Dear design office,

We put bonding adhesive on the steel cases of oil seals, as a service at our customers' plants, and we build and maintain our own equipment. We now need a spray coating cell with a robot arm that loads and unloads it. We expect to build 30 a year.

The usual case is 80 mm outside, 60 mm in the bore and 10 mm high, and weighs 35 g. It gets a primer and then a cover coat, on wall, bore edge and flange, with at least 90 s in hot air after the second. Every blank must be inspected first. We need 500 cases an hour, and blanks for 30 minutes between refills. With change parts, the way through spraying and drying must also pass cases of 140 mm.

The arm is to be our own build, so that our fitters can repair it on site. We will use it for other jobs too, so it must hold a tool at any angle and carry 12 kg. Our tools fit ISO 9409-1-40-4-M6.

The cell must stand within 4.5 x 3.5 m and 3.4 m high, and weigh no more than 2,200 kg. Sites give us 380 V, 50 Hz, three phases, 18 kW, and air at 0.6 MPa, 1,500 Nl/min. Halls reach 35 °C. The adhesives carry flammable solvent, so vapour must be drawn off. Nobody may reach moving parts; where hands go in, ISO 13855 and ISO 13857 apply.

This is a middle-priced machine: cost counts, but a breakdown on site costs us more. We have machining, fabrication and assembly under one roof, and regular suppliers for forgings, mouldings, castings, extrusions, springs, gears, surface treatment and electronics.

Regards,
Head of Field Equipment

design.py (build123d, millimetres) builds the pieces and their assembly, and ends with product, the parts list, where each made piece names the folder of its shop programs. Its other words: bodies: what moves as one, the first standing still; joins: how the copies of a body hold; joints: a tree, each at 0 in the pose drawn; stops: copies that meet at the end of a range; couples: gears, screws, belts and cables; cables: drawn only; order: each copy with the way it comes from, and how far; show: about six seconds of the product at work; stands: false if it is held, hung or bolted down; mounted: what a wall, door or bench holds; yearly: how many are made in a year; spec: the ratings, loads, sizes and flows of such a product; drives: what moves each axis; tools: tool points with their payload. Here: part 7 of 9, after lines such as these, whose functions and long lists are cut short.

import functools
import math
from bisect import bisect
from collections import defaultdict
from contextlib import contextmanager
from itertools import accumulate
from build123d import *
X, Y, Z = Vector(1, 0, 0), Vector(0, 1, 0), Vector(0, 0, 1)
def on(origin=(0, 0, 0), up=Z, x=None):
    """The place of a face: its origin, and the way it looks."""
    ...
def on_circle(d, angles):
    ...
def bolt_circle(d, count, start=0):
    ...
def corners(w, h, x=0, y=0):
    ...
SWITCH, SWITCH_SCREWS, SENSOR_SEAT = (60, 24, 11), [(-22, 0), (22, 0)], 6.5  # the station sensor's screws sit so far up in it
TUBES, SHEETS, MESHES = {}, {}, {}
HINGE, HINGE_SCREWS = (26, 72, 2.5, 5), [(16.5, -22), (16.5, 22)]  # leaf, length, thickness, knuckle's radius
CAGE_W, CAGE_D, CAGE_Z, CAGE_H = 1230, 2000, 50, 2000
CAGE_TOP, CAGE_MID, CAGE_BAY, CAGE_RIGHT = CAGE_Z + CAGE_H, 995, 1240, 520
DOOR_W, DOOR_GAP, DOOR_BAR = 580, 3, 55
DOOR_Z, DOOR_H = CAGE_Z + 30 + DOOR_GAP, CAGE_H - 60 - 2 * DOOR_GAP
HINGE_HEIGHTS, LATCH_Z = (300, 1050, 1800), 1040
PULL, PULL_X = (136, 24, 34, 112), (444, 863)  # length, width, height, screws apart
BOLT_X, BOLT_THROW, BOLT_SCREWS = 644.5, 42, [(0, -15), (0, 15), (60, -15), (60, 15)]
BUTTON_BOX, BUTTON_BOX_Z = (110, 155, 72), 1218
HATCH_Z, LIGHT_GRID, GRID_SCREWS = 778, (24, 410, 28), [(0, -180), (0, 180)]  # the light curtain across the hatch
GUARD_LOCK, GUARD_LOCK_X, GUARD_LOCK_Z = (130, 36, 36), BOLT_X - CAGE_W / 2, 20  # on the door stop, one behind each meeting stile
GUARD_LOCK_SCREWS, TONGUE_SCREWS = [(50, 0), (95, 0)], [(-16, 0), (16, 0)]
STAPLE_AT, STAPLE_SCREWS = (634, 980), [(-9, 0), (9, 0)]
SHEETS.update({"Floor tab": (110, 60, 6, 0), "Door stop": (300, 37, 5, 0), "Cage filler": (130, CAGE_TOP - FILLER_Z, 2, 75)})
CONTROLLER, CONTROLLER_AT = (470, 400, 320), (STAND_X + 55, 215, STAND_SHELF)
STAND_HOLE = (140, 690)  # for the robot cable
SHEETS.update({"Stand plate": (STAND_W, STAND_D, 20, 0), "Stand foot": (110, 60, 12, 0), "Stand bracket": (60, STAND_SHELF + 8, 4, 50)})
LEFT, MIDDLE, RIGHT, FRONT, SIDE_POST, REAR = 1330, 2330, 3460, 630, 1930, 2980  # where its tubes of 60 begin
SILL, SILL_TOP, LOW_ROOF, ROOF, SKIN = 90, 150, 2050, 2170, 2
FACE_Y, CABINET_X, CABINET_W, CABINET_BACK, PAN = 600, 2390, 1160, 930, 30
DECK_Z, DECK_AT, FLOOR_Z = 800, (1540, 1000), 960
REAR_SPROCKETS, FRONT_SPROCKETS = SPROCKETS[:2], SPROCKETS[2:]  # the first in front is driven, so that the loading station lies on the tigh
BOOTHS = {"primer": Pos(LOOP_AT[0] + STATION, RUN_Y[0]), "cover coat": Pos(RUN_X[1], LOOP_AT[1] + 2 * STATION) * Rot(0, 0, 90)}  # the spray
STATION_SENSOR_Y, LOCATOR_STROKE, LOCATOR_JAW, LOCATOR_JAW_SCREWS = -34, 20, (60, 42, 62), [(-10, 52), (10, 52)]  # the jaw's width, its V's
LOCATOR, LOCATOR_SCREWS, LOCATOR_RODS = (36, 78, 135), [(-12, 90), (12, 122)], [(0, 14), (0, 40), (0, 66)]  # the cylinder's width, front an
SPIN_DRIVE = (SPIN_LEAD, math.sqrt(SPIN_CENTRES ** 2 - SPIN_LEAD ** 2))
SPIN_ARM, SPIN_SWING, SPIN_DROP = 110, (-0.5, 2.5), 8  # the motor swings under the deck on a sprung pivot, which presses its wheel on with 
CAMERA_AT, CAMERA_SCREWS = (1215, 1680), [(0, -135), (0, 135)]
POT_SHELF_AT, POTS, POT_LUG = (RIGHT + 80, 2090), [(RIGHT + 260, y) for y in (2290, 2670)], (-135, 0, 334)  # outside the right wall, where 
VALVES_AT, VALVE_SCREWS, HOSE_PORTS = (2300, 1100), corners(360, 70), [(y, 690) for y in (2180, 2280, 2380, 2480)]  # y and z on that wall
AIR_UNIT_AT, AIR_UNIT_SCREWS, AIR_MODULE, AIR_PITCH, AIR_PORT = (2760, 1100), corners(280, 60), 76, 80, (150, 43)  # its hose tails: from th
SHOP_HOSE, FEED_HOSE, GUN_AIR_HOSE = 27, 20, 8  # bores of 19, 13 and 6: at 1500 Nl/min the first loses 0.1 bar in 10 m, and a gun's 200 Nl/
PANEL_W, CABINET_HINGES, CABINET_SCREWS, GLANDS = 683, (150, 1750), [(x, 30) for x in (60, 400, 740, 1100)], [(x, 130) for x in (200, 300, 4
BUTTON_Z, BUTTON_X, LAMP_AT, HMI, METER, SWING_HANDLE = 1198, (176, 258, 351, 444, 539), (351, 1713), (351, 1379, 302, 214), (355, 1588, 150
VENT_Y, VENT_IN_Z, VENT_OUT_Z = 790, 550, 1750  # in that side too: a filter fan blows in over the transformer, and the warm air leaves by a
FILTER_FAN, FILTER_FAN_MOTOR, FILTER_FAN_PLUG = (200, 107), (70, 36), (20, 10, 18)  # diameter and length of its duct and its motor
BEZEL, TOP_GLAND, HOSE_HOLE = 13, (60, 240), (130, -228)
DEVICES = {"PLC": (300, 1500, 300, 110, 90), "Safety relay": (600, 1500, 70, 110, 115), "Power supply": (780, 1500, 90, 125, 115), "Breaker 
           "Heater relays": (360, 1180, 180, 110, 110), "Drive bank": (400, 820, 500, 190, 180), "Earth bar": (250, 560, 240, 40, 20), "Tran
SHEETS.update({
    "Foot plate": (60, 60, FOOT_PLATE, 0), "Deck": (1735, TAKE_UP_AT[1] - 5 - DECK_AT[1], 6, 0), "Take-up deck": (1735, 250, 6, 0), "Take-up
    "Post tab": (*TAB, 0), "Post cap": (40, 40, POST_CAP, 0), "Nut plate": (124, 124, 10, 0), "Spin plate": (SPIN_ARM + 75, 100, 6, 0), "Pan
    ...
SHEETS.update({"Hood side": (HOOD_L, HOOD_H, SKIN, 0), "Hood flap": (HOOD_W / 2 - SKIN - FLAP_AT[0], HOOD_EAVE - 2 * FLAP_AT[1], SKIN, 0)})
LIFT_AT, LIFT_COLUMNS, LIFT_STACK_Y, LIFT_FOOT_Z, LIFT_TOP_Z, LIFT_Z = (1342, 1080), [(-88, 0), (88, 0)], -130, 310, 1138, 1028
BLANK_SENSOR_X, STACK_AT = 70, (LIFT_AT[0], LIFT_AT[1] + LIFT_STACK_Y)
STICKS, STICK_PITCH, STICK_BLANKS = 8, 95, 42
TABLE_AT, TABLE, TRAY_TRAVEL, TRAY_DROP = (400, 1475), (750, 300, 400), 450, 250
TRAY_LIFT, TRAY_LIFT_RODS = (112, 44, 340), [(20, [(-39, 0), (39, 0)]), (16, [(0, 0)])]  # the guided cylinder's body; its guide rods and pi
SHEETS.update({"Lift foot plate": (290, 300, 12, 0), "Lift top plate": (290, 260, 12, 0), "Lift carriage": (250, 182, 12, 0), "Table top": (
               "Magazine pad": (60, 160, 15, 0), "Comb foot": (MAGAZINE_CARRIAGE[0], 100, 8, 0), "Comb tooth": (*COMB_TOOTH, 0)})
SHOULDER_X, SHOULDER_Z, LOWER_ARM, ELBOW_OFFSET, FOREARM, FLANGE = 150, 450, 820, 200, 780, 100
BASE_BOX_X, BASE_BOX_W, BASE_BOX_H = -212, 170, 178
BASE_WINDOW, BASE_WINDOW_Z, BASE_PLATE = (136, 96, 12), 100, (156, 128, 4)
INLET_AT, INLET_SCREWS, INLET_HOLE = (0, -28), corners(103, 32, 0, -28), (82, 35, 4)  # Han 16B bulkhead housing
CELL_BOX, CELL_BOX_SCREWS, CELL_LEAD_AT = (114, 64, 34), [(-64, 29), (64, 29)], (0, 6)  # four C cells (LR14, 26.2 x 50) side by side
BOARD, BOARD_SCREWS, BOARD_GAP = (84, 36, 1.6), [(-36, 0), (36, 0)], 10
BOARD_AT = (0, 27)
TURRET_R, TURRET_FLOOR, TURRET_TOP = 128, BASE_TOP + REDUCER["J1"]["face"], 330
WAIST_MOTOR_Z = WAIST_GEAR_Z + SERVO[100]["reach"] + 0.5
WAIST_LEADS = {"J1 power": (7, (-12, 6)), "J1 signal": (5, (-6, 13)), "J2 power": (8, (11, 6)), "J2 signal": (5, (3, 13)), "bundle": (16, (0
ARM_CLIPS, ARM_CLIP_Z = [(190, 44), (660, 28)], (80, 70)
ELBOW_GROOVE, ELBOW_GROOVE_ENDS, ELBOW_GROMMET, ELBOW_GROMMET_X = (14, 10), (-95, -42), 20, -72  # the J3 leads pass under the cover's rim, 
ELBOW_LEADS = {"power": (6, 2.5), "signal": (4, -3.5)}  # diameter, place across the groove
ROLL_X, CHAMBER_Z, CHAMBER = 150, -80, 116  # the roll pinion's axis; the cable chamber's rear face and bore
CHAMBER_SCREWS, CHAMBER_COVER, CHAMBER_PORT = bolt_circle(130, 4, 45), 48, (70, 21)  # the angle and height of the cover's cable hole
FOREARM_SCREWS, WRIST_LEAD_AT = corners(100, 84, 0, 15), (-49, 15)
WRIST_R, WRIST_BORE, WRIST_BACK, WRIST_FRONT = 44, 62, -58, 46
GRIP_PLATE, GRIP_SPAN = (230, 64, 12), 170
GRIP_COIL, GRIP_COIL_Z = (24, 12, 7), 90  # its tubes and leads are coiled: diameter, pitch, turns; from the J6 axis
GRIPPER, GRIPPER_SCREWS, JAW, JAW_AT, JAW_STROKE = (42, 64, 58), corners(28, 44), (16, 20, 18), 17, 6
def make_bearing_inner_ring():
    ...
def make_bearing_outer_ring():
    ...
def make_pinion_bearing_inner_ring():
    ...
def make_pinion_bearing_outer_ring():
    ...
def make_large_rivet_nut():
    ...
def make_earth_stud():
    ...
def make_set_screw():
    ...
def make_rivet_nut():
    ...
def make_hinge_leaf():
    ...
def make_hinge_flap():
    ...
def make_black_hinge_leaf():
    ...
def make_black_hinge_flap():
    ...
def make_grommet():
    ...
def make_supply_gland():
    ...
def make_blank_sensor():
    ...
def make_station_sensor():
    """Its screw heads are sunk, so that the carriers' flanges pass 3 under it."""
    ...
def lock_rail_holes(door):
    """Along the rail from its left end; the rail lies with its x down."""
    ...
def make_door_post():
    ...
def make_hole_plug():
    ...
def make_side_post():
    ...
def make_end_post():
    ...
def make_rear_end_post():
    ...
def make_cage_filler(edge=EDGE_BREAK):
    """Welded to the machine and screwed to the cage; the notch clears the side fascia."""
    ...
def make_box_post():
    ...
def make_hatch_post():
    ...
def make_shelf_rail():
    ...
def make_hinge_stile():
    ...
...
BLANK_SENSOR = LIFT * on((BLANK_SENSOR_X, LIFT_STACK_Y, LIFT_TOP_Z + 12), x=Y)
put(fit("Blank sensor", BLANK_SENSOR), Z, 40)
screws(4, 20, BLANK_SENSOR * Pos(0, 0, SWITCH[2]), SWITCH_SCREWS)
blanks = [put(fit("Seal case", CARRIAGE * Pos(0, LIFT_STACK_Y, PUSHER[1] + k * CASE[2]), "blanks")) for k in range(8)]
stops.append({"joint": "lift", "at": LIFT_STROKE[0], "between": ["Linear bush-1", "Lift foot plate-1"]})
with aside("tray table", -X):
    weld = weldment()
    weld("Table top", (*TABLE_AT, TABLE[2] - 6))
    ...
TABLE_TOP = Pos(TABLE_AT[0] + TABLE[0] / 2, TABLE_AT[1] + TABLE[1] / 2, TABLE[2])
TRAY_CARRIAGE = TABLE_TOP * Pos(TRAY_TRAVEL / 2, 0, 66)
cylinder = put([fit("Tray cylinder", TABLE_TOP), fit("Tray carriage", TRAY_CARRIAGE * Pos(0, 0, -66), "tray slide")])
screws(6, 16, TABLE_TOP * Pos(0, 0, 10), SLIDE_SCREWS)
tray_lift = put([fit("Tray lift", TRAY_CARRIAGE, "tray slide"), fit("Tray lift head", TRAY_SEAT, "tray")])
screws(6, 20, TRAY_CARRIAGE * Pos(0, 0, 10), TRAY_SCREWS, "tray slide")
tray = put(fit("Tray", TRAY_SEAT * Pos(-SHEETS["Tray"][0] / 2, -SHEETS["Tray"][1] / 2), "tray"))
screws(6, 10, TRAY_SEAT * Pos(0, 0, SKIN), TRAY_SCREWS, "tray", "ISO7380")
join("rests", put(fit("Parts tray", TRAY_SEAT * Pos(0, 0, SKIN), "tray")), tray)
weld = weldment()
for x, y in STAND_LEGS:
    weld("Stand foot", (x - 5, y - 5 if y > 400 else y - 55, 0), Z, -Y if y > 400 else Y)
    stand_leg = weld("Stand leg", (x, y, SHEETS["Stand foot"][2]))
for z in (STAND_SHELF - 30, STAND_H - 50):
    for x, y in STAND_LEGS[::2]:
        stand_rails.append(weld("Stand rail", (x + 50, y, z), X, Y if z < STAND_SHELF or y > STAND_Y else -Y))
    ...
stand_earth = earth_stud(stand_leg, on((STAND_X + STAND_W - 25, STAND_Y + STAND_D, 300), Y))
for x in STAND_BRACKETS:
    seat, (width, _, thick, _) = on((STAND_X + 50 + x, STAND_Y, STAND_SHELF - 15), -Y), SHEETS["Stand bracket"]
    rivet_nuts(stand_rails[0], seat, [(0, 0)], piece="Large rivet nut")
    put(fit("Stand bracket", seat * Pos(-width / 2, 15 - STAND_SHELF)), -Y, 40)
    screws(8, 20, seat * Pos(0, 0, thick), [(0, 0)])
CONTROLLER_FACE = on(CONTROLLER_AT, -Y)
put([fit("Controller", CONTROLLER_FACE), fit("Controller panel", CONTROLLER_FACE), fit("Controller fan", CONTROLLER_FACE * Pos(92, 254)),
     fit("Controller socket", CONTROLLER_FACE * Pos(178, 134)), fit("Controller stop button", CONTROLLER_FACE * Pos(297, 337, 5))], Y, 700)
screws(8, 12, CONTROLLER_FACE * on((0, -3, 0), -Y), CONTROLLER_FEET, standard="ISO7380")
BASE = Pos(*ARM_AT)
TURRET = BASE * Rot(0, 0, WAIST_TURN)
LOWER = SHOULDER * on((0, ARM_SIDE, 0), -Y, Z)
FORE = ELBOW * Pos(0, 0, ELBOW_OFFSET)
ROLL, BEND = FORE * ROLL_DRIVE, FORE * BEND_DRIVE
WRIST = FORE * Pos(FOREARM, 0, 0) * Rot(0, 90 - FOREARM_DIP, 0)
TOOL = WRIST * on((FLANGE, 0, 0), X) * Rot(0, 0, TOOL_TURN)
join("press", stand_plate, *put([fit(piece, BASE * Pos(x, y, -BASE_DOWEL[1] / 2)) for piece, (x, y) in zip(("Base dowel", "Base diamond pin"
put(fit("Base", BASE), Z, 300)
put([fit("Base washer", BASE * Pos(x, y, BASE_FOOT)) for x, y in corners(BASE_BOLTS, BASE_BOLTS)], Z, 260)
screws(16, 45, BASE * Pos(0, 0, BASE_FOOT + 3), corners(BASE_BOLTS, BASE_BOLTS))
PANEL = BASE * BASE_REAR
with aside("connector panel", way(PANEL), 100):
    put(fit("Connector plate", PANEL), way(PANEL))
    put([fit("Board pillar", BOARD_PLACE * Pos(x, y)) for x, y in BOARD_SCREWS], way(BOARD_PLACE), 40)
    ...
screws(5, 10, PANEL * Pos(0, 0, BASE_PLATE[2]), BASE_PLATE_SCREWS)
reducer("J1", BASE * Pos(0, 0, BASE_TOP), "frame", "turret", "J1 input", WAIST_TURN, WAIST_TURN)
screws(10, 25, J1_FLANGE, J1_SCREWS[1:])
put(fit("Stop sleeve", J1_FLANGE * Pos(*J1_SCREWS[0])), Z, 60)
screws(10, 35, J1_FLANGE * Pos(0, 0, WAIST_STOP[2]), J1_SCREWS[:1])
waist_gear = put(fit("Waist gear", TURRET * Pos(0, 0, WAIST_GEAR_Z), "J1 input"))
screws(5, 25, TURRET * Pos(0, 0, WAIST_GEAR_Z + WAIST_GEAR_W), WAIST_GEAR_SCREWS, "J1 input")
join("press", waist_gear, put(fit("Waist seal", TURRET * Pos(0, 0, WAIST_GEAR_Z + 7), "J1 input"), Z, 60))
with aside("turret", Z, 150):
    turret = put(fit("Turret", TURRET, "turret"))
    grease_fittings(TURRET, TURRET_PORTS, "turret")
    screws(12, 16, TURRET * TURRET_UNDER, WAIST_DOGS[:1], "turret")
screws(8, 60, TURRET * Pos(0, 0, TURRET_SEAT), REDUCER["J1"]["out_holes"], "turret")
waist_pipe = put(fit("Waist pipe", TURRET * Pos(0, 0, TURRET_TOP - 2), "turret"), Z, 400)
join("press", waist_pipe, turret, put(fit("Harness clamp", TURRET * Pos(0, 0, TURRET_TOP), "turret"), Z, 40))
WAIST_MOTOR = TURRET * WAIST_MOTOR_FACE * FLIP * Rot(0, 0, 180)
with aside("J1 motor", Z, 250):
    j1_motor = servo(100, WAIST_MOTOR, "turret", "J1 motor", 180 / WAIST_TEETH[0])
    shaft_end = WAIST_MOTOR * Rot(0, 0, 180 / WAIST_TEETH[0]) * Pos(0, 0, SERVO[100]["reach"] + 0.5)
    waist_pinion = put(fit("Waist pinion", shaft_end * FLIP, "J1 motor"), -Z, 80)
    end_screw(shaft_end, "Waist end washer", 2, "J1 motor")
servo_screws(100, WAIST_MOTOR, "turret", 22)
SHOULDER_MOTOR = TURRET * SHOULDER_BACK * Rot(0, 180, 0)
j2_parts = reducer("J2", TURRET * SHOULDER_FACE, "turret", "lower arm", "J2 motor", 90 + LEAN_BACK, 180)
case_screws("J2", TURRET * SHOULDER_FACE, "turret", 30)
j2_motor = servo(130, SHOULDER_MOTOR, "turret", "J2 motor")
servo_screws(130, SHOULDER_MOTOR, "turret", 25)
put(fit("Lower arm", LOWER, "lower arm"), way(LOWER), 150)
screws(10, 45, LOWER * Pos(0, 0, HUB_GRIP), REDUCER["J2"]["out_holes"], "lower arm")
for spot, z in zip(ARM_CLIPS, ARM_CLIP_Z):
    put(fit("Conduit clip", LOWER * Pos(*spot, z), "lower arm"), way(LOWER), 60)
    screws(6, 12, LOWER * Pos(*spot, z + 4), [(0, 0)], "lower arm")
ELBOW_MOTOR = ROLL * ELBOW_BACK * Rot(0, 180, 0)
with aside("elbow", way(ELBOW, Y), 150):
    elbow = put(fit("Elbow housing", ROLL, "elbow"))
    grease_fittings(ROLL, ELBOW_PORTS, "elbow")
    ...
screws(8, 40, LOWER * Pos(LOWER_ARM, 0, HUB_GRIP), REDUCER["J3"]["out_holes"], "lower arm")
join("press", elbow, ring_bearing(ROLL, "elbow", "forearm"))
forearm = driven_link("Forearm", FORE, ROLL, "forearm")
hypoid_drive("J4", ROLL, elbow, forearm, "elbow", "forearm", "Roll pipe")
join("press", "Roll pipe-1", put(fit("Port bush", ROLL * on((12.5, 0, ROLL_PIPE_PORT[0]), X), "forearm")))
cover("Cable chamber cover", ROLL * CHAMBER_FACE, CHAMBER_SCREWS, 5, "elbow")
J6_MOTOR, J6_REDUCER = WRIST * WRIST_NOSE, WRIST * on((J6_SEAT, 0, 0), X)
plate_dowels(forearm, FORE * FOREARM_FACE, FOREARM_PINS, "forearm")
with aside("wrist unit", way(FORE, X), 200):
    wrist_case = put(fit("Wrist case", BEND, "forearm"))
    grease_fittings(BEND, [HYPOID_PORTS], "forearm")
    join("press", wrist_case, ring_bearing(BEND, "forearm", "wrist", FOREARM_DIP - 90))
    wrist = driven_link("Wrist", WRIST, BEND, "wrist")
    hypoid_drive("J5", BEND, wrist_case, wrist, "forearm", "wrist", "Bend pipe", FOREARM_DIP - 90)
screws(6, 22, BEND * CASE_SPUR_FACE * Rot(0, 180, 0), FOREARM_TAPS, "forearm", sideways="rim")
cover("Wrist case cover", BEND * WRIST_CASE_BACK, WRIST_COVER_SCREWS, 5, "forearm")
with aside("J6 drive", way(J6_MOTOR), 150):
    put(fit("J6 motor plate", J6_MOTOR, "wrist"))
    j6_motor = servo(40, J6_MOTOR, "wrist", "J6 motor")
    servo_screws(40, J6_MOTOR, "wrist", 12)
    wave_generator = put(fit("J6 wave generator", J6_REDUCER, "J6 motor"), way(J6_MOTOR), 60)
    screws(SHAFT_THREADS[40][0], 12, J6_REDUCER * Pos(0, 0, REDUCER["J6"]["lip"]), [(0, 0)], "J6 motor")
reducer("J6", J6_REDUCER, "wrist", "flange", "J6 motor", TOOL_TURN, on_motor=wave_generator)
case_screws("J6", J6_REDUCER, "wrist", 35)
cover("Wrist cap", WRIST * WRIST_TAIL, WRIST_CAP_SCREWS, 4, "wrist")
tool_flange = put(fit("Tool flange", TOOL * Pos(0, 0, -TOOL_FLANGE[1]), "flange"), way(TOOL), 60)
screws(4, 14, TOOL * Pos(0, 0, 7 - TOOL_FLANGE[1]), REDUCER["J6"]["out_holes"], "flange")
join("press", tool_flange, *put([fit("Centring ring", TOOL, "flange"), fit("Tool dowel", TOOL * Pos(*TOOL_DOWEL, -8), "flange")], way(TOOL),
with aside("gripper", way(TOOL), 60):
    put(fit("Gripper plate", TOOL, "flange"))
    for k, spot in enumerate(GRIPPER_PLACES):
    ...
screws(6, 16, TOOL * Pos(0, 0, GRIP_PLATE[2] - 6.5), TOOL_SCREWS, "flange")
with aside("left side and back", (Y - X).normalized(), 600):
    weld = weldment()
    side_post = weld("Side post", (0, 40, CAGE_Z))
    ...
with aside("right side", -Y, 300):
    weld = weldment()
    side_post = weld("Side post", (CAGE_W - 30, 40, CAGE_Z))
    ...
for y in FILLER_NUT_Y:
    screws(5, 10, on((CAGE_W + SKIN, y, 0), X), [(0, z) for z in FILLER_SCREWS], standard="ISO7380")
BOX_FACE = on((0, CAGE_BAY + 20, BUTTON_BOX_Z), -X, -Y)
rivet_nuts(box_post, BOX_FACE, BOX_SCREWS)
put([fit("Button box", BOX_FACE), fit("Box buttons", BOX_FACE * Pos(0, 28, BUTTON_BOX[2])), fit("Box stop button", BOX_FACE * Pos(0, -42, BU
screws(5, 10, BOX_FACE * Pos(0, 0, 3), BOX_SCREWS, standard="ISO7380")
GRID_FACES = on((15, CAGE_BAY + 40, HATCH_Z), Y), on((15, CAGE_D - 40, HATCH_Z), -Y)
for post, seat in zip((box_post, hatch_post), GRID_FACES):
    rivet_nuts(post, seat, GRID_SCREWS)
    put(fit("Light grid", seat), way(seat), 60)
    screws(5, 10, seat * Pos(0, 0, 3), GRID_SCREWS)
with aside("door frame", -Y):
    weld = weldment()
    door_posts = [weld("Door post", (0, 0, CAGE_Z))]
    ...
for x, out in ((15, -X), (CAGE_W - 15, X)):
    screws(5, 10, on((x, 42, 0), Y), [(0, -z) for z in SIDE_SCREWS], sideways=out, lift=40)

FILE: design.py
for door, body in enumerate(("left door", "right door")):
    left = 30 + DOOR_GAP + door * (DOOR_W + 4)
    stiles = (left, left + DOOR_W - DOOR_BAR)[::1 - 2 * door]
    with aside(body, -Y):
        weld = weldment(body)
        hinge_stile = weld("Hinge stile", (stiles[0], 0, DOOR_Z), -Z if door else Z, -X if door else X)
        for z in (DOOR_Z, DOOR_Z + DOOR_H - DOOR_BAR):
            weld("Door rail", (left + DOOR_BAR, 0, z), X, -Z, -Y)
        stile = weld(("Meeting stile", "Lock stile")[door], (stiles[1], 0, DOOR_Z), source=-Y)
        lock_rail = weld(("Left lock rail", "Right lock rail")[door], (left + DOOR_BAR, 0, CAGE_MID), X, -Z, -Y)
        for z in (CAGE_MID - 876, CAGE_MID + 78):
            weld("Door mesh", (left + DOOR_BAR - 6.5, 30, z), -Y, X, Y)
        back = on((stiles[1] + DOOR_BAR / 2, 30, CAGE_Z + 30 + GUARD_LOCK_Z), Y)
        rivet_nuts(stile, back, TONGUE_SCREWS, body)
        put(fit("Door tongue", back, body), Y, 40)
        screws(5, 10, back * Pos(0, 0, 2), TONGUE_SCREWS, body, "ISO7380")
    pin = 30 + DOOR_GAP / 2 + door * (CAGE_W - 60 - DOOR_GAP)
    for z in HINGE_HEIGHTS:
        butt_hinge("Hinge", on((pin, 0, z), -Y, -X if door else X), door_posts[door], hinge_stile, body)
    rivet_nuts(lock_rail, on((0, 0, LATCH_Z), -Y), [(left + DOOR_BAR + along, z) for z, along in lock_rail_holes(door)], body)
    rivet_nuts(stile, on((stiles[1] + DOOR_BAR / 2, 0, LATCH_Z), -Y), BOLT_SCREWS[:2], body)
    put(fit("Door pull", on((PULL_X[door], 0, LATCH_Z), -Y), body), -Y, 60)
    screws(5, 14, on((PULL_X[door], -6, LATCH_Z), -Y), bolt_circle(PULL[3], 2), body)
    hinge(body, "frame", body, on((pin, -HINGE[3], HINGE_HEIGHTS[1]), Z if door else -Z), [0, 178], holds_by="hand", after={"bolt": BOLT_THROW})
    stops.append({"joint": body, "at": 0, "between": [stile, door_stop]})
BOLT_FACE, KEEPER_FACE = on((BOLT_X, 0, LATCH_Z), -Y), on((CAGE_W - BOLT_X, 0, LATCH_Z), -Y)
STAPLE_FACE = on((STAPLE_AT[0], 0, STAPLE_AT[1]), -Y)
rivet_nuts(stile, STAPLE_FACE, STAPLE_SCREWS, "right door")
put(fit("Padlock staple", STAPLE_FACE, "right door"), -Y, 40)
screws(5, 10, STAPLE_FACE * Pos(0, 0, 2), STAPLE_SCREWS, "right door", "ISO7380")
put(fit("Bolt keeper", KEEPER_FACE, "left door"), -Y, 60)
screws(5, 10, KEEPER_FACE * Pos(0, 0, 2), BOLT_SCREWS[:2], "left door", "ISO7380")
put([fit("Bolt case", BOLT_FACE, "right door"), fit("Bolt", BOLT_FACE, "bolt")])
by_path(24 * X, -80 * Y)
screws(5, 10, BOLT_FACE * Pos(0, 0, 2), BOLT_SCREWS, "right door", "ISO7380")
order[-1]["aside"] = {"Bolt-1": [20, 0, 0]}
slide("bolt", "right door", "bolt", BOLT_FACE * BOLT_AXIS, [0, BOLT_THROW], holds_by="hand")

# ---- Cables and hoses ----

RUBBER, SIGNAL, BLUE_LEAD, AIR, HOSE = "black rubber", "#3a3c40 plastic", "#3c78c8 plastic", "#4a90d8 plastic", "white plastic"
WORLD = Location()


def through_waist(x, y):
    """From the base's inlet up the waist pipe."""
    return ("frame", BASE, (BASE_BOX_X + 15, y, 72 - x / 2), (x, y, 72 - x / 2), (x, y, 190)), ("turret", TURRET, (x, y, 280), (x, y, TURRET_TOP + 4))


# The arm's harness
for finish, kind in ((RUBBER, "power"), (SIGNAL, "signal")):
    d, (x, y) = WAIST_LEADS[f"J1 {kind}"]
    z = WAIST_MOTOR_Z - socket(100, kind)[2]
    cable(d, finish, *through_waist(x, y), ("turret", TURRET, (x, y, 390), (x, 85, z), (-195, 85, z)), ("turret", WAIST_MOTOR, socket(100, kind, 50), socket(100, kind)))
    d, (x, y) = WAIST_LEADS[f"J2 {kind}"]
    cable(d, finish, *through_waist(x, y), ("turret", TURRET, (x, y, SHOULDER_Z - 8 * d)), ("turret", SHOULDER_MOTOR, socket(130, kind, 75), socket(130, kind)))
d, (x, y) = WAIST_LEADS["bundle"]  # the leads of J3 to J6 and both air tubes, drawn as one as far as the elbow
cable(d, RUBBER, *through_waist(x, y), ("turret", TURRET, (x, y, 410), (8, -64, 410)))
CLIPS = [(x, y + 26, z + 18.5) for (x, y), z in zip(ARM_CLIPS, ARM_CLIP_Z)]
# The conduit crosses J2 behind and below its axis, where the lower arm never comes. It crosses J3 on the arm's own tip, and the slack for that joint's range lies round its reducer
BRANCH = (71, -58, -177)  # where it ends at the elbow
SLACK = [(ELBOW_AXIS[0] + x, -68, ELBOW_AXIS[1] + z) for x, z in on_circle(212, range(120, -121, -30))]
cable(26, RUBBER, ("turret", TURRET, (8, -64, 410), (30, -70, 372), (85, -84, 339), (85, -215, 339)),
      ("lower arm", LOWER, (20, -5, 132), (CLIPS[0][0] - 60, *CLIPS[0][1:]), (CLIPS[0][0] + 60, *CLIPS[0][1:]), (420, 84, 104), (CLIPS[1][0] - 60, *CLIPS[1][1:]), (CLIPS[1][0] + 60, *CLIPS[1][1:]),
       (LOWER_ARM - 10, 10, 104), (LOWER_ARM + 15, -100, 80), (LOWER_ARM + 15, -100, -17)),
      ("elbow", ROLL, *SLACK, (BRANCH[0] + 20, -62, BRANCH[2] - 30), BRANCH))
for kind, finish, way_up in (("power", RUBBER, [(47, 2.5, -57)]), ("signal", SIGNAL, [(46, -14, -52), (46, -14, -90), (44, -3.5, -110), (44, -3.5, -120)])):  # through the groove, and up along the motor
    (d, y), z = ELBOW_LEADS[kind], ELBOW_GROOVE[1] / 2
    cable(d, finish, ("elbow", ROLL, BRANCH, (58, -40, -165 - y)), ("elbow", ELBOW_MOTOR, (142, y, z), (84, y, z), (47, y, z), (47, y, -32), *way_up))
for d, finish, kind, y in ((6, RUBBER, "power", -56), (4, SIGNAL, "signal", -49)):
    cable(d, finish, ("elbow", ROLL, BRANCH, (72, y, -130), (92, y, -48), (150, y + 6, -48)), ("elbow", ROLL * HYPOID_MOTOR, socket(60, kind, 44), socket(60, kind)))
PORT_Z = CHAMBER_Z - CHAMBER_PORT[1]
PORT_WAY = [(*on_circle(d, [-CHAMBER_PORT[0]])[0], PORT_Z) for d in (156, 100)]
SPIRAL = [(*on_circle(104 - 4 * k, [45 * k - 45])[0], min(PORT_Z + 9 * k, ROLL_PIPE_PORT[0])) for k in range(10)]
cable(3, "#c8c8c0 plastic", ("elbow", ROLL, BRANCH, (40, -68, -140), *PORT_WAY, *SPIRAL[:2]), ("forearm", ROLL, *SPIRAL[2:], (0, 0, ROLL_PIPE_PORT[0]), (0, 0, 90)))  # flat cables and air tubes, side by side
FOREARM_WAY = [(ROLL_X + 90, 0, 0), (340, 22, 0), (450, 78, 0)]
for d, finish, kind in ((5, RUBBER, "power"), (4, SIGNAL, "signal")):
    cable(d, finish, ("forearm", FORE, *FOREARM_WAY), ("forearm", BEND * HYPOID_MOTOR, socket(60, kind, 20), socket(60, kind)))


def through_wrist(u, v):
    """Along the forearm, through the motor plate, into the case's cover and along the bend pipe."""
    y, z = WRIST_LEAD_AT[0] + u, WRIST_LEAD_AT[1] + v
    return (("forearm", FORE, *FOREARM_WAY[:2], (450, 70, 34)), ("forearm", BEND, (215, y + 14, z), (172, y + 5, z), (152, y + 1, z), (118, y + 1, z), (84, u - 44, v - 33), (62, u - 22.5, v - 33), (u, v, v - 33), (u, v, 0)),
            ("wrist", WRIST_DRIVE_PLACE, (u, v, 40)))


def grip_coil(x):
    """The grippers' tubes and leads lie side by side in one coil along the wrist, which draws out as J6 turns."""
    d, pitch, turns = GRIP_COIL
    return [(x + k * pitch / 4, y, z) for k, (y, z) in enumerate(corners(d, d, 0, GRIP_COIL_Z) * turns)]


WRIST_DRIVE_PLACE = WRIST * WRIST_DRIVE
for d, finish, kind, side in ((4, RUBBER, "power", 3), (3, SIGNAL, "signal", -3)):  # back along the motor, and round in the wrist cap
    cable(d, finish, *through_wrist(0, side), ("wrist", WRIST, (-3, 25, 2 * side), (WRIST_BACK - 16, 24, 2 * side)), ("wrist", J6_MOTOR, socket(40, kind, 16), socket(40, kind)))
for side, spot in zip((1, -1), GRIPPER_PLACES):
    cable(3, AIR, *through_wrist(3.6 * side, 0), ("wrist", WRIST, (3.6 * side, 24, 14), (-30, 2 * side, 26), (WRIST_BACK - 4, 2 * side, 20), (WRIST_BACK - 13, 2 * side, 24), (WRIST_BACK - 13, 2 * side, 62)),
          ("wrist", WRIST, *grip_coil(WRIST_BACK - 13 + 1.5 * side), (30, 4 * side, 90)),
          ("flange", TOOL, (70, 75, -30)), ("flange", TOOL * spot, (70, 70, GRIP_PLATE[2] + 20), (70, 12, GRIP_PLATE[2] + 20), (GRIPPER[0] / 2 + 12, 12, GRIP_PLATE[2] + 20)))
    port_x = WRIST_BACK - 13 + 3.5 * side  # the reed switches' lead leaves the cap beside the tube
    cable(2, SIGNAL, ("wrist", J6_MOTOR, socket(40, "signal"), socket(40, "signal", 5)), ("wrist", WRIST, (port_x, 0, 14), (port_x, 0, 62), *grip_coil(WRIST_BACK - 13 + 4.5 * side), (30, 4 * side, 94)),
          ("flange", TOOL, (74, 79, -30)), ("flange", TOOL * spot, (74, 74, GRIP_PLATE[2] + 36), (74, 0, GRIP_PLATE[2] + 36), (GRIPPER[0] / 2, 0, GRIP_PLATE[2] + 36)))
cable(4, RUBBER, ("frame", PANEL, (*CELL_LEAD_AT, 3), (*CELL_LEAD_AT, -30), (-20, BOARD_AT[1], -40), (-20, BOARD_AT[1], -BOARD_GAP - BOARD[2])))
cable(4, SIGNAL, ("frame", PANEL, (20, BOARD_AT[1], -BOARD_GAP - BOARD[2]), (20, BOARD_AT[1], -50), (20, INLET_AT[1], -50), (20, INLET_AT[1], -15)))
cable(20, RUBBER, ("frame", CONTROLLER_FACE, (70, 330, -CONTROLLER[2] - 30)), ("frame", WORLD, (*STAND_HOLE, 435), (*STAND_HOLE, 700), (62, 590, 700), (62, 460, 672)), ("frame", PANEL, (*INLET_AT, BASE_PLATE[2] + 78)))


def terminal(name, x, top=False):
    """From a device's terminals to the free space in front of the devices, where the wires run."""
    px, py, width, height, depth = DEVICES[name]
    return [point(PLATE_FACE, (px + x, py + (height / 2 - 12) * (1 if top else -1), z)) for z in (depth + 10, 240)]


def from_cabinet(name, x, gland, side=0):
    gx, gy = CABINET_X + GLANDS[gland][0] + side, FRONT + GLANDS[gland][1]
    start = terminal(name, x, top=name == "Transformer")
    return [*start, *[(*start[1][:2], 420)] * (start[1][2] > 450), (gx, gy, 340), (gx, gy, 50)]


def wire(d, finish, *points, end=()):
    cable(d, finish, ("frame", WORLD, *points), *([("frame", *end)] if end else []))


# In the cabinet
for a, ax, b, bx in (("Breaker row", -150, "Drive bank", -100), ("Breaker row", 60, "Transformer", -60), ("Power supply", -20, "Breaker row", 120),
                     ("Safety relay", -28, "Breaker row", -60), ("Safety relay", 28, "Heater relays", 30),
                     ("Power supply", 20, "PLC", 120), ("Safety relay", -15, "Drive bank", 215), ("Safety relay", 15, "PLC", 80), ("PLC", -120, "Drive bank", -220)):
    wire(6, SIGNAL, *terminal(a, ax), *terminal(b, bx, top=True)[::-1])
wire(6, SIGNAL, *terminal("Safety relay", -24, top=True), *terminal("Drive bank", 130, top=True)[::-1])  # the drives' safe torque off
wire(14, RUBBER, *terminal("Breaker row", 155, top=True), end=(MAIN_SWITCH, (-15, 18, -110), (-15, 18, -75)))
FILTER_FAN_LEAD = (0, FILTER_FAN[0] / 2 + FILTER_FAN_PLUG[1], FILTER_FAN_PLUG[2] / 2 - FILTER_FAN[1])
fan_feed = terminal("Breaker row", 90)[0]
wire(6, RUBBER, fan_feed, *((fan_feed[0], VENT_Y, z) for z in (fan_feed[2], 940)), end=(VENT_IN * Pos(*FILTER_FAN_LEAD), (0, 180, 0), (0, 0, 0)))
for k, (x, y, depth) in enumerate([(*HMI[:2], 45), (*LAMP_AT, 45), *((x, BUTTON_Z, 45) for x in BUTTON_X)]):
    feed, signal = (terminal("Safety relay", -5), terminal("Safety relay", 5)) if k == 2 else (terminal("Power supply", 8 * k - 24, top=True), terminal("PLC", 14 * k - 90))
    for side, start in ((5, feed), (-5, signal)):
        wire(3, SIGNAL, *start, end=(CABINET_FACE, (x + side, y, -depth - 21), (x + side, y, -depth)))
for side, start in ((5, terminal("Power supply", 36, top=True)), (-5, terminal("Heater relays", 0, top=True)), (15, terminal("PLC", 40, top=True))):
    wire(3, SIGNAL, *start, end=(CABINET_FACE, (METER[0] + side, METER[1], -66), (METER[0] + side, METER[1], -45)))

# Earth: from the supply's core to the bar, and from there to a stud on each weldment and door
EARTH = "#9cb82c plastic"
wire(6, EARTH, *terminal("Breaker row", 140), *terminal("Earth bar", 100, top=True)[::-1])
CABINET_DOOR_LOOP, BOOTH_DOOR_LOOP = [(3100, 655, 460), (3400, 650, 460)], [(115, 60, 260), (210, 50, 260)]  # the doors' leads hang slack, for their whole swing
for k, stud in enumerate(cabinet_earths):
    cable(5, EARTH, ("frame", WORLD, *terminal("Earth bar", 100 - 15 * k), (2900, 680, 720), *CABINET_DOOR_LOOP * (stud[0] == "cabinet door")), stud)
for k, (stud, *route) in enumerate(((frame_earth, (2990, 790, 60)), (liner_earth, (2290, 800, 50)), (post_earths[1], (3420, 1100, 50), (3420, 1100, 400)))):
    cable(5, EARTH, ("frame", WORLD, *from_cabinet("Earth bar", -15 * k, 2, 6 * k - 6), *route), stud)
for post, side, stud in zip(post_earths, DOORWAYS.values(), door_earths):
    cable(5, EARTH, (*post[:2], *post[:1:-1]), ("frame", side, BOOTH_DOOR_LOOP[0]), (stud[0], side, BOOTH_DOOR_LOOP[1]), stud)
for x, y in POTS:
    cable(4, EARTH, (*shelf_earth[:2], *shelf_earth[:1:-1], (0, 0, 400)), ("frame", Pos(x, y, SILL_TOP + SHEETS["Pot shelf"][2]), (*POT_LUG[:2], POT_LUG[2] + 60), POT_LUG))
cable(5, EARTH, ("frame", CONTROLLER_FACE, (420, 125, -CONTROLLER[2]), (420, 125, -640)), stand_earth)

# From the cabinet
wire(18, RUBBER, *(point(MAIN_SWITCH, (15, -18, z)) for z in (-75, -130)), (3400, 666, 1100), (3400, 666, 700), (3090, 666, 600), (3090, 760, 400), (3090, 760, 9), (3250, 520, 9), (3480, 430, 9), (3600, 470, 9))
wire(12, RUBBER, *from_cabinet("Transformer", -120, 3, 8)[:-1], (2898, 760, 6), (2898, 1100, 6), (1100, 1100, 6), (700, 900, 6), (420, 900, 6), (420, 880, 230), end=(CONTROLLER_FACE, (330, 125, -CONTROLLER[2])))
wire(8, SIGNAL, *from_cabinet("Safety relay", 25, 3, -8)[:-1], (2882, 760, 20), (2882, 1120, 4), (1100, 1120, 4), (700, 920, 4), (380, 920, 4), (380, 880, 230), end=(CONTROLLER_FACE, (290, 125, -CONTROLLER[2])))
wire(8, SIGNAL, *from_cabinet("PLC", 135, 2, 12)[:-1], (2802, 760, 20), (2802, 1140, 4), (1100, 1140, 4), (700, 940, 4), (340, 940, 4), (340, 880, 230), end=(CONTROLLER_FACE, (250, 125, -CONTROLLER[2])))
wire(7, BLUE_LEAD, *from_cabinet("Safety relay", -25, 0, -8)[:-1], (2582, 760, 3.5), (2582, 1200, 3.5), (-20, 1200, 3.5), (-20, 1200, 1020), end=(BOX_FACE, (30, -150, BUTTON_BOX[2] / 2), (30, -BUTTON_BOX[1] / 2 - 18, BUTTON_BOX[2] / 2)))
CONVEYOR_MOTOR = Pos(*FRONT_SPROCKETS[0], DECK_Z - GEARBOX_LENGTH)
for d, finish, kind, side in ((8, RUBBER, "power", 7), (6, SIGNAL, "signal", -7)):
    wire(d, finish, *from_cabinet("Drive bank", 60 + 2 * side, 2, side), (2100 + side, 1200, 50), (1860 + side, 1200, 50), (1860 + side, 1200, point(CONVEYOR_MOTOR, socket(80, kind))[2]), end=(CONVEYOR_MOTOR, socket(80, kind)))
    wire(d - 2, finish, *from_cabinet("Drive bank", -160 + 2 * side, 1, side), (1560 + 2 * side, 1080, 50), (1560 + 2 * side, 1080, point(LIFT_MOTOR, socket(60, kind))[2]), end=(LIFT_MOTOR, socket(60, kind)))
for k, (name, booth) in enumerate(BOOTHS.items()):
    x, y, _ = point(booth, (*SPIN_DRIVE, 0))
    cable(6, RUBBER, ("frame", WORLD, *from_cabinet("Drive bank", 130 * k - 40, 1 + k), (x + 80 * k, y, 50), (x + 80 * k, y, 400)), (f"{name} swing", WORLD, (x, y, 560), (x, y, DECK_Z - SPIN_DROP - 130)))


def from_valves(y, port, side=0, up=0):
    """From the valve island's underside, in through a grommet."""
    x, (port_y, z) = RIGHT + 80, HOSE_PORTS[port]
    return [(x, VALVES_AT[0] + y, VALVES_AT[1] - 50), (x, VALVES_AT[0] + y, 950), (x + 30, port_y + side, z + 120), (x + 30, port_y + side, z + up), (RIGHT - 40 + 2 * side, port_y + side, z + up)]


wire(10, SIGNAL, *from_cabinet("PLC", 30, 3, 0), (3420, HOSE_PORTS[0][0], 50), *from_valves(-155, 0)[::-1])
for k, (place, end) in enumerate(((STATION_SENSOR, (0, SWITCH[1] / 2, 6)), (LOCATOR_FOOT, (0, LOCATOR[2], 60)))):
    route = [(1500, 1581, 50), (1500, 1581, 880)] if k == 0 else [(2000, 1581, 50), (2000, 1581, 866)]
    wire(4, SIGNAL, *from_cabinet("PLC", 110 + 8 * k, 0, -14 + 28 * k), (route[0][0], 1280, 50), *route, end=(place, end))
wire(5, SIGNAL, *from_cabinet("PLC", 50, 0), (1470, 1275, 50), (1470, 1275, CAMERA_AT[1]), (1470, CAMERA_AT[0] + 20, CAMERA_AT[1]))

wire(4, SIGNAL, *from_cabinet("PLC", 65, 1, 14), (1494, 1020, 50), (1494, 1020, LIFT_TOP_Z + 50), (1462, STACK_AT[1], LIFT_TOP_Z + 50), (1450, STACK_AT[1], LIFT_TOP_Z + 19), end=(BLANK_SENSOR, (0, -SWITCH[1] / 2, 7)))
wire(8, RUBBER, *from_cabinet("Drive bank", -130, 0, 7), (2250, 1080, 50), end=(MAGAZINE, (MAGAZINE_END - 55, 170, 30), (MAGAZINE_END - 55, 124, 30)))
for k, switch_seat in enumerate(places["Guard lock"]):
    wire(5, SIGNAL, *from_cabinet("Safety relay", 6 * k - 16, 3, 14 * (2 * k - 1))[:-1], (2876 + 28 * k, 760, 20), (2876 + 28 * k, 1080 - 10 * k, 2.5), (1100, 1080 - 10 * k, 2.5), (760, 130 - 10 * k, 2.5), end=(switch_seat, (75, 0, 70), (75, 0, GUARD_LOCK[2])))
CATCH_WAYS = [(2290, 740, 50), (2290, 740, 300), (2360, 720, 500), (2360, 720, 1600), (2318, 720, 1600)], [(3430, 1800, 50), (3430, 1800, 300), (3485, 1800, 500), (3485, 1800, 1400)]
for k, (catch_seat, route) in enumerate(zip(places["Door catch"], CATCH_WAYS)):
    wire(5, SIGNAL, *from_cabinet("Safety relay", 8 * k + 10, 3 * k, 12 - 12 * k), *route, end=(catch_seat, (-20, -70, 18), (-20, -24, 18)))
wire(5, SIGNAL, point(BOX_FACE, (-45, -BUTTON_BOX[1] / 2, 20)), (-20, 1305, 1080), (-20, 1305, 930), end=(GRID_FACES[0], (-LIGHT_GRID[0] / 2, -150, 22)))
wire(5, SIGNAL, point(BOX_FACE, (-50, -BUTTON_BOX[1] / 2, 8)), (-3, 1310, 1000), (-3, 1975, 1000), (-20, 1975, 930), (-20, 1938, 928), end=(GRID_FACES[1], (-LIGHT_GRID[0] / 2, 150, 22)))
TRAY_LOOP = lambda side, z: (("frame", TABLE_TOP, (side, -190, -380), (side, -190, 30)), ("tray slide", TRAY_CARRIAGE, (side, -190, z - 60), (side, -60, z), (side, -TRAY_LIFT[1] / 2, z)))  # hangs from the middle of the travel
wire(4, SIGNAL, *from_cabinet("PLC", 100, 1, -14), (1500, 1350, 50), (1200, 1372, 50), (1200, 1372, TABLE[2] + 22), end=(TABLE_TOP, (TABLE[0] / 2 + 50, 0, 22), (TRAY_TRAVEL / 2 + 120, 0, 22)))
cable(4, SIGNAL, ("frame", WORLD, *from_cabinet("PLC", 90, 1, -7), (1500, 1362, 50), (800, 1362, 20)), *TRAY_LOOP(0, 110))
ROOF_GLAND = (CABINET_X + TOP_GLAND[0], FRONT + TOP_GLAND[1])


def to_roof(name, x, side):
    start = terminal(name, x, top=True)
    return [*start, (*start[1][:2], 1920), (ROOF_GLAND[0] + side, ROOF_GLAND[1], 1980), (ROOF_GLAND[0] + side, ROOF_GLAND[1], ROOF + 14)]


wire(10, BLUE_LEAD, *to_roof("Drive bank", -240, -10), (2340, 1060, ROOF + 14), (2340, 1060, 2500), (2450, 1030, 2700), (2400, 1020, 2900), end=(EXHAUST_MOTOR, (170, -125, 67.5), (96, -125, 67.5)))
wire(8, RUBBER, *to_roof("Drive bank", -200, 0), (2360, 1900, ROOF + 14), (2000, 2124, ROOF + 14), (1810, 2124, ROOF + 14), end=(OVEN_MOTOR, (-92.4, -120, 66)))
wire(10, RUBBER, *to_roof("Heater relays", 60, 10), (2375, 2480, ROOF + 14), (2000, 2480, ROOF + 14), (1900, 2480, ROOF + 100), (1805, 2480, ROOF + 100))
wire(4, SIGNAL, *to_roof("Safety relay", 0, 4)[:-2], (ROOF_GLAND[0], ROOF_GLAND[1] - 11, 1980), (ROOF_GLAND[0], ROOF_GLAND[1] - 11, ROOF + 8), (2340, 680, ROOF + 8), end=(FILTER_SWITCH, (50, -8, 20), (16, -8, 20)))
cable(4, SIGNAL, ("frame", FILTER_SWITCH, (16, 4, 20), (50, 4, 20)), ("frame", WORLD, (2322, 690, ROOF + 5), (2322, 1640, ROOF + 5)), ("frame", AIRFLOW, (-60, -8, 20), (-16, -8, 20)))
cable(4, SIGNAL, ("frame", CABINET_FACE, (METER[0], METER[1] + 15, -45), (METER[0], METER[1] + 15, -70)),
      ("frame", WORLD, (ROOF_GLAND[0], ROOF_GLAND[1] + 11, 1950), (ROOF_GLAND[0], ROOF_GLAND[1] + 11, ROOF + 30), (2340, 2440, ROOF + 30), (2000, 2440, ROOF + 30), (1900, 2440, ROOF + 160), (1805, 2440, ROOF + 160)))

# Air from the valve island to the cylinders, the grippers, the pots and the guns; adhesive from the pots. Hoses are drawn solid
wire(SHOP_HOSE, AIR, *(point(AIR_UNIT, (x, 0, AIR_PORT[1])) for x in (AIR_PORT[0], AIR_PORT[0] + 110)), (RIGHT + 105, 3020, SHOP_HOSE / 2), (3950, 3060, SHOP_HOSE / 2))
cable(FEED_HOSE, AIR, ("frame", AIR_UNIT, *((-AIR_PORT[0] - x, 0, AIR_PORT[1]) for x in (0, 30))), ("frame", VALVES, (200, 0, 20), (170, 0, 20)))
wire(5, SIGNAL, *from_cabinet("Safety relay", 20, 3, 4), (3444, HOSE_PORTS[1][0] + 12, 50), *from_valves(0, 1, 12)[:1:-1], (RIGHT + 70, 2560, 900), (RIGHT + 70, 2560, 1240),
     end=(AIR_UNIT, (-AIR_PITCH - 17, 140, AIR_PORT[1]), (-AIR_PITCH - 17, AIR_MODULE / 2 + 45, AIR_PORT[1])))
for side in (-1, 1):
    x = TABLE_AT[0] + TABLE[0] / 2 + (TRAY_TRAVEL / 2 + 90) * side
    under = lambda y, port, spread, up: [*(start := from_valves(y + 8 * side, port, spread * side, up)), (*start[-1][:2], 30)]
    wire(6, AIR, *under(-130, 0, 9, 7), (1500, 1330 + 4 * side, 30), (x, 1330 + 4 * side, 3), (x, 1440, 300), (x, 1440, TABLE[2] + 22), end=(TABLE_TOP, (x - TABLE_TOP.position.X, -28, 22)))
    cable(6, AIR, ("frame", WORLD, *under(-95, 0, 9, -7), (1500, 1380 + 4 * side, 30), (800, 1380 + 4 * side, 20)), *TRAY_LOOP(12 * side, 170 + 130 * side))
    y = 900 + 5 * side
    wire(6, AIR, *under(-60, 1, 5, 6), (1400, 1300 + 5 * side, 30), (250, y, 30), (250, y, 760), (150, 620 + 5 * side, 760), end=(PANEL, (-46.5, INLET_AT[1], 45 + 8 * side)))
    wire(6, AIR, *from_valves(-25 + 8 * side, 1, 5 * side, -6), (2100, 1581 + 8 * side, 684), (2040, 1581 + 8 * side, 836), end=(LOCATOR_FOOT, (-8 * side, LOCATOR[2], 30)))
for k, (x, y) in enumerate(POTS):
    wire(8, AIR, point(VALVES, (145 + 15 * k, -50, 20)), point(VALVES, (145 + 15 * k, -140, 20)), (x + 85, y, 760), (x + 85, y, 543))
for n, (booth, (x, y)) in enumerate(zip(BOOTHS.values(), POTS)):
    for k, gun in enumerate(places["Spray gun"][3 * n:3 * n + 3]):
        for d, finish, (fitting, _) in zip((5, GUN_AIR_HOSE), (HOSE, AIR), GUN_FITTINGS):
            spread = 0.65 * fitting
            source = from_valves(15 + 60 * n + 20 * k, 2 + n, 9 * (k - 1), spread)
            source = source if finish == AIR else [(x - 85, y, 543), (x - 85, y, source[-1][2]), *source[-2:]]
            up, down, across, level = HOSE_HOLE[0] - spread, HOSE_HOLE[0] + 105 - spread, HOSE_HOLE[1] + 9 * (k - 1), FLOOR_Z - 25 - spread  # close under the floor, clear of the magazine's sticks
            cable(d, finish, ("frame", WORLD, *source), ("frame", booth, (down, across, 690), (down, across, level), (up, across, level), (up, across, level + 55), (up, across, 1480 - 12 * k)),
                  ("frame", gun, (fitting, -122, 20), (fitting, -62, 0)))

# ---- One cycle: pick a blank, show it to the camera, swap it for a coated case, lay that on the tray; then the tray goes to its hatch and the magazine to its door ----


def step(seconds, arm, **others):
    return {"move": {**{f"J{k + 1}": angle for k, angle in enumerate(arm)}, **{name.replace("_", " "): value for name, value in others.items()}}, "seconds": seconds}


HOME, OVER_STACK, AT_STACK, AT_CAMERA = (0, 0, 0, 0, 0, 0), (3.84, 21.8, -17.9, 0, -3.9, 0), (3.84, 24.7, -15.6, 0, -9.1, 0), (19, 30, -38, -40, -25, -40)
OVER_STATION, AT_STATION, OVER_TRAY, AT_TRAY = (22.67, 64.06, -79.97, 0, 15.91), (22.67, 65, -78.23, 0, 13.23), (44.7, 41.8, -43.9, 0, 2.1, -92.3), (44.7, 46.1, -40.5, 0, -5.6, -92.3)
BEFORE_STATION, WITH_A, WITH_B = (25, 46, -58, 0, 12), 65.67, -114.33  # J6 at the station: the idle gripper stands away from the chain
SHOW = [step(0.6, OVER_STACK, conveyor=90, jaw_A1=-3, jaw_A2=-3, jaw_B1=-3, jaw_B2=-3),
        step(0.2, AT_STACK, locator=LOCATOR_STROKE),
        step(0.1, AT_STACK, jaw_A1=1.5, jaw_A2=1.5),
        step(0.2, OVER_STACK, primer_spin=360, cover_coat_spin=360),
        step(0.5, AT_CAMERA, lift=10, primer_spin=1440, cover_coat_spin=1440, exhaust_fan=1080, oven_fan=1080, cabinet_fan=1080),
        step(0.4, (*BEFORE_STATION, WITH_B)),
        step(0.3, (*OVER_STATION, WITH_B)),
        step(0.2, (*AT_STATION, WITH_B)),
        step(0.1, (*AT_STATION, WITH_B), jaw_B1=1.5, jaw_B2=1.5),
        step(0.2, (*OVER_STATION, WITH_B)),
        step(0.5, (*OVER_STATION, WITH_A)),
        step(0.2, (*AT_STATION, WITH_A)),
        step(0.1, (*AT_STATION, WITH_A), jaw_A1=-3, jaw_A2=-3),
        step(0.3, (*BEFORE_STATION, WITH_A), locator=0),
        step(0.5, OVER_TRAY, exhaust_fan=2160, oven_fan=2160, cabinet_fan=2160),
        step(0.2, AT_TRAY),
        step(0.1, AT_TRAY, jaw_B1=-3, jaw_B2=-3),
        step(0.2, OVER_TRAY),
        step(0.5, (32, 22, -26, 0, 4, -60), tray_lift=TRAY_DROP),
        step(0.9, HOME, tray_slide=TRAY_TRAVEL, magazine=-STICK_PITCH)]

if __name__ == "__main__":
    assembly = Compound(children=[
        *copies("Bearing inner ring", make_bearing_inner_ring()),  # Bearing inner ring
        *copies("Bearing outer ring", make_bearing_outer_ring()),  # Bearing outer ring
        *copies("Pinion bearing inner ring", make_pinion_bearing_inner_ring()),  # Pinion bearing inner ring
        *copies("Pinion bearing outer ring", make_pinion_bearing_outer_ring()),  # Pinion bearing outer ring
        *copies("Large rivet nut", make_large_rivet_nut()),  # Large rivet nut
        *copies("Earth stud", make_earth_stud()),  # Earth stud
        *copies("Set screw", make_set_screw()),  # Set screw
        *copies("Rivet nut", make_rivet_nut()),  # Rivet nut
        *copies("Hinge leaf", make_hinge_leaf()),  # Hinge leaf
        *copies("Hinge flap", make_hinge_flap()),  # Hinge flap
        *copies("Black hinge leaf", make_black_hinge_leaf()),  # Black hinge leaf
        *copies("Black hinge flap", make_black_hinge_flap()),  # Black hinge flap
        *copies("Grommet", make_grommet()),  # Grommet

        *copies("Hole plug", make_hole_plug()),  # Hole plug
        *copies("Supply gland", make_supply_gland()),  # Supply gland
        *copies("Blank sensor", make_blank_sensor()),  # Blank sensor
        *copies("Station sensor", make_station_sensor()),  # Station sensor
        *copies("Door post", make_door_post()),  # Door post
        *copies("Side post", make_side_post()),  # Side post
        *copies("Box post", make_box_post()),  # Box post
        *copies("Hatch post", make_hatch_post()),  # Hatch post
        *copies("End post", make_end_post()),  # End post
        *copies("Rear end post", make_rear_end_post()),  # Rear end post
        *copies("Cage filler", make_cage_filler()),  # Cage filler
        *copies("Shelf rail", make_shelf_rail()),  # Shelf rail
        *copies("Hinge stile", make_hinge_stile()),  # Hinge stile
        *copies("Meeting stile", make_meeting_stile()),  # Meeting stile
        *copies("Lock stile", make_lock_stile()),  # Lock stile
        *copies("Left lock rail", make_left_lock_rail()),  # Left lock rail
        *copies("Right lock rail", make_right_lock_rail()),  # Right lock rail
        *copies("Cage post", make_cage_post()),  # Cage post
        *copies("Door sill", make_door_sill()),  # Door sill
        *copies("Long rail", make_long_rail()),  # Long rail
        *copies("Long middle rail", make_long_middle_rail()),  # Long middle rail
        *copies("Bay rail", make_bay_rail()),  # Bay rail
        *copies("Short rail", make_short_rail()),  # Short rail
        *copies("Short middle rail", make_short_middle_rail()),  # Short middle rail
        *copies("Cage foot", make_cage_foot()),  # Cage foot
        *copies("Door rail", make_door_rail()),  # Door rail
        *copies("Stand leg", make_stand_leg()),  # Stand leg
        *copies("Stand rail", make_stand_rail()),  # Stand rail
        *copies("Stand side rail", make_stand_side_rail()),  # Stand side rail
        *copies("Door mesh", make_door_mesh()),  # Door mesh
        *copies("Long mesh", make_long_mesh()),  # Long mesh
        *copies("Bay mesh", make_bay_mesh()),  # Bay mesh
        *copies("Low mesh", make_low_mesh()),  # Low mesh
        *copies("Rear mesh", make_rear_mesh()),  # Rear mesh
        *copies("Short mesh", make_short_mesh()),  # Short mesh
        *copies("Door stop", make_door_stop()),  # Door stop
        *copies("Guard lock", make_guard_lock()),  # Guard lock
        *copies("Door tongue", make_door_tongue()),  # Door tongue
        *copies("Light grid", make_light_grid()),  # Light grid
        *copies("Stand foot", make_stand_foot()),  # Stand foot
        *copies("Stand bracket", make_stand_bracket()),  # Stand bracket
        *copies("Floor tab", make_floor_tab()),  # Floor tab
        *copies("Stand plate", make_stand_plate()),  # Stand plate
        *copies("Door pull", make_door_pull()),  # Door pull
        *copies("Bolt case", make_bolt_case()),  # Bolt case
        *copies("Bolt", make_bolt()),  # Bolt
        *copies("Bolt keeper", make_bolt_keeper()),  # Bolt keeper
        *copies("Padlock staple", make_padlock_staple()),  # Padlock staple
        *copies("Button box", make_button_box()),  # Button box
        *copies("Box buttons", make_box_buttons()),  # Box buttons
        *copies("Box stop button", make_box_stop_button()),  # Box stop button
        *copies("Controller", make_controller()),  # Controller
        *copies("Controller panel", make_controller_panel()),  # Controller panel
        *copies("Controller fan", make_controller_fan()),  # Controller fan
        *copies("Controller socket", make_controller_socket()),  # Controller socket
        *copies("Controller stop button", make_controller_stop_button()),  # Controller stop button
        *copies("Front sill", make_front_sill()),  # Front sill
        *copies("Rear sill", make_rear_sill()),  # Rear sill
        *copies("Left sill", make_left_sill()),  # Left sill
        *copies("Side sill", make_side_sill()),  # Side sill
        *copies("Foot rail", make_foot_rail()),  # Foot rail
        *copies("Fan bearer", make_fan_bearer()),  # Fan bearer
        *copies("Latch post", make_latch_post()),  # Latch post
        *copies("Post tab", make_post_tab()),  # Post tab
        *copies("Post cap", make_post_cap()),  # Post cap
        *copies("Pot shelf", make_pot_shelf()),  # Pot shelf
        *copies("Middle sill", make_middle_sill()),  # Middle sill
        *copies("Outrigger", make_outrigger()),  # Outrigger
        *copies("Eave rail", make_eave_rail()),  # Eave rail
        *copies("Frame rail", make_frame_rail()),  # Frame rail
        *copies("Long frame rail", make_long_frame_rail()),  # Long frame rail
        *copies("Frame post", make_frame_post()),  # Frame post
        *copies("Roof beam", make_roof_beam()),  # Roof beam
        *copies("Roof cross beam", make_roof_cross_beam()),  # Roof cross beam
        *copies("Deck leg", make_deck_leg()),  # Deck leg
        *copies("Deck beam", make_deck_beam()),  # Deck beam
        *copies("Take-up post", make_take_up_post()),  # Take-up post
        *copies("Floor post", make_floor_post()),  # Floor post
        *copies("Bracket post", make_bracket_post()),  # Bracket post
        *copies("Floor bracket", make_floor_bracket()),  # Floor bracket
        *copies("Guide rail", make_guide_rail()),  # Guide rail
        *copies("Long guide rail", make_long_guide_rail()),  # Long guide rail
        *copies("Closing jamb", make_closing_jamb()),  # Closing jamb
        *copies("Head jamb", make_head_jamb()),  # Head jamb
        *copies("Lift leg", make_lift_leg()),  # Lift leg
        *copies("Guard leg", make_guard_leg()),  # Guard leg
        *copies("Guard rail", make_guard_rail()),  # Guard rail
        *copies("Table leg", make_table_leg()),  # Table leg
        *copies("Table rail", make_table_rail()),  # Table rail
        *copies("Hinge jamb", make_hinge_jamb()),  # Hinge jamb
        *copies("Foot plate", make_foot_plate()),  # Foot plate
        *copies("Side panel", make_side_panel()),  # Side panel
        *copies("Valve panel", make_valve_panel()),  # Valve panel
        *copies("Rear panel", make_rear_panel()),  # Rear panel
        *copies("Rear cover", make_rear_cover()),  # Rear cover
        *copies("Side fascia", make_side_fascia()),  # Side fascia
        *copies("Low roof", make_low_roof()),  # Low roof
        *copies("Drip tray", make_drip_tray()),  # Drip tray
        *copies("Fascia", make_fascia()),  # Fascia
        *copies("Roof", make_roof()),  # Roof
        *copies("Levelling foot", make_levelling_foot()),  # Levelling foot
        *copies("Deck", make_deck()),  # Deck
        *copies("Take-up deck", make_take_up_deck()),  # Take-up deck
        *copies("Take-up lug", make_take_up_lug()),  # Take-up lug
        *copies("Draw screw", make_draw_screw()),  # Draw screw
        *copies("Deck screw", make_deck_screw()),  # Deck screw
        *copies("Slot washer", make_slot_washer()),  # Slot washer
        *copies("Outer floor", make_outer_floor()),  # Outer floor
        *copies("Inner floor", make_inner_floor()),  # Inner floor
        *copies("Booth wall", make_booth_wall()),  # Booth wall
        *copies("Oven wall", make_oven_wall()),  # Oven wall
        *copies("Plenum side", make_plenum_side()),  # Plenum side
        *copies("Oven side", make_oven_side()),  # Oven side
        *copies("Gun plate", make_gun_plate()),  # Gun plate
        *copies("Guard bracket", make_guard_bracket()),  # Guard bracket
        *copies("Booth side", make_booth_side()),  # Booth side
        *copies("Tunnel wall", make_tunnel_wall()),  # Tunnel wall
        *copies("Filter wall", make_filter_wall()),  # Filter wall
        *copies("Filter", make_filter()),  # Filter
        *copies("Booth lip", make_booth_lip()),  # Booth lip
        *copies("Oven front", make_oven_front()),  # Oven front
        *copies("Oven back", make_oven_back()),  # Oven back
        *copies("Nozzle sheet", make_nozzle_sheet()),  # Nozzle sheet
        *copies("Oven lid", make_oven_lid()),  # Oven lid
        *copies("Purge pipe", make_purge_pipe()),  # Purge pipe
        *copies("Drying pipe", make_drying_pipe()),  # Drying pipe
        *copies("Pipe cap", make_pipe_cap()),  # Pipe cap
        *copies("Front wool", make_front_wool()),  # Front wool
        *copies("Side wool", make_side_wool()),  # Side wool
        *copies("Lid wool", make_lid_wool()),  # Lid wool
        *copies("Floor wool", make_floor_wool()),  # Floor wool
        *copies("Wool plug", make_wool_plug()),  # Wool plug
        *copies("Supply duct", make_supply_duct()),  # Supply duct
        *copies("Return duct", make_return_duct()),  # Return duct
        *copies("Sprocket", make_sprocket()),  # Sprocket
        *copies("Sprocket hub", make_sprocket_hub()),  # Sprocket hub
        *copies("Carrier", make_carrier()),  # Carrier
        *copies("Spin wheel", make_spin_wheel()),  # Spin wheel
        *copies("Fixture", make_fixture()),  # Fixture
        *copies("Nut plate", make_nut_plate()),  # Nut plate
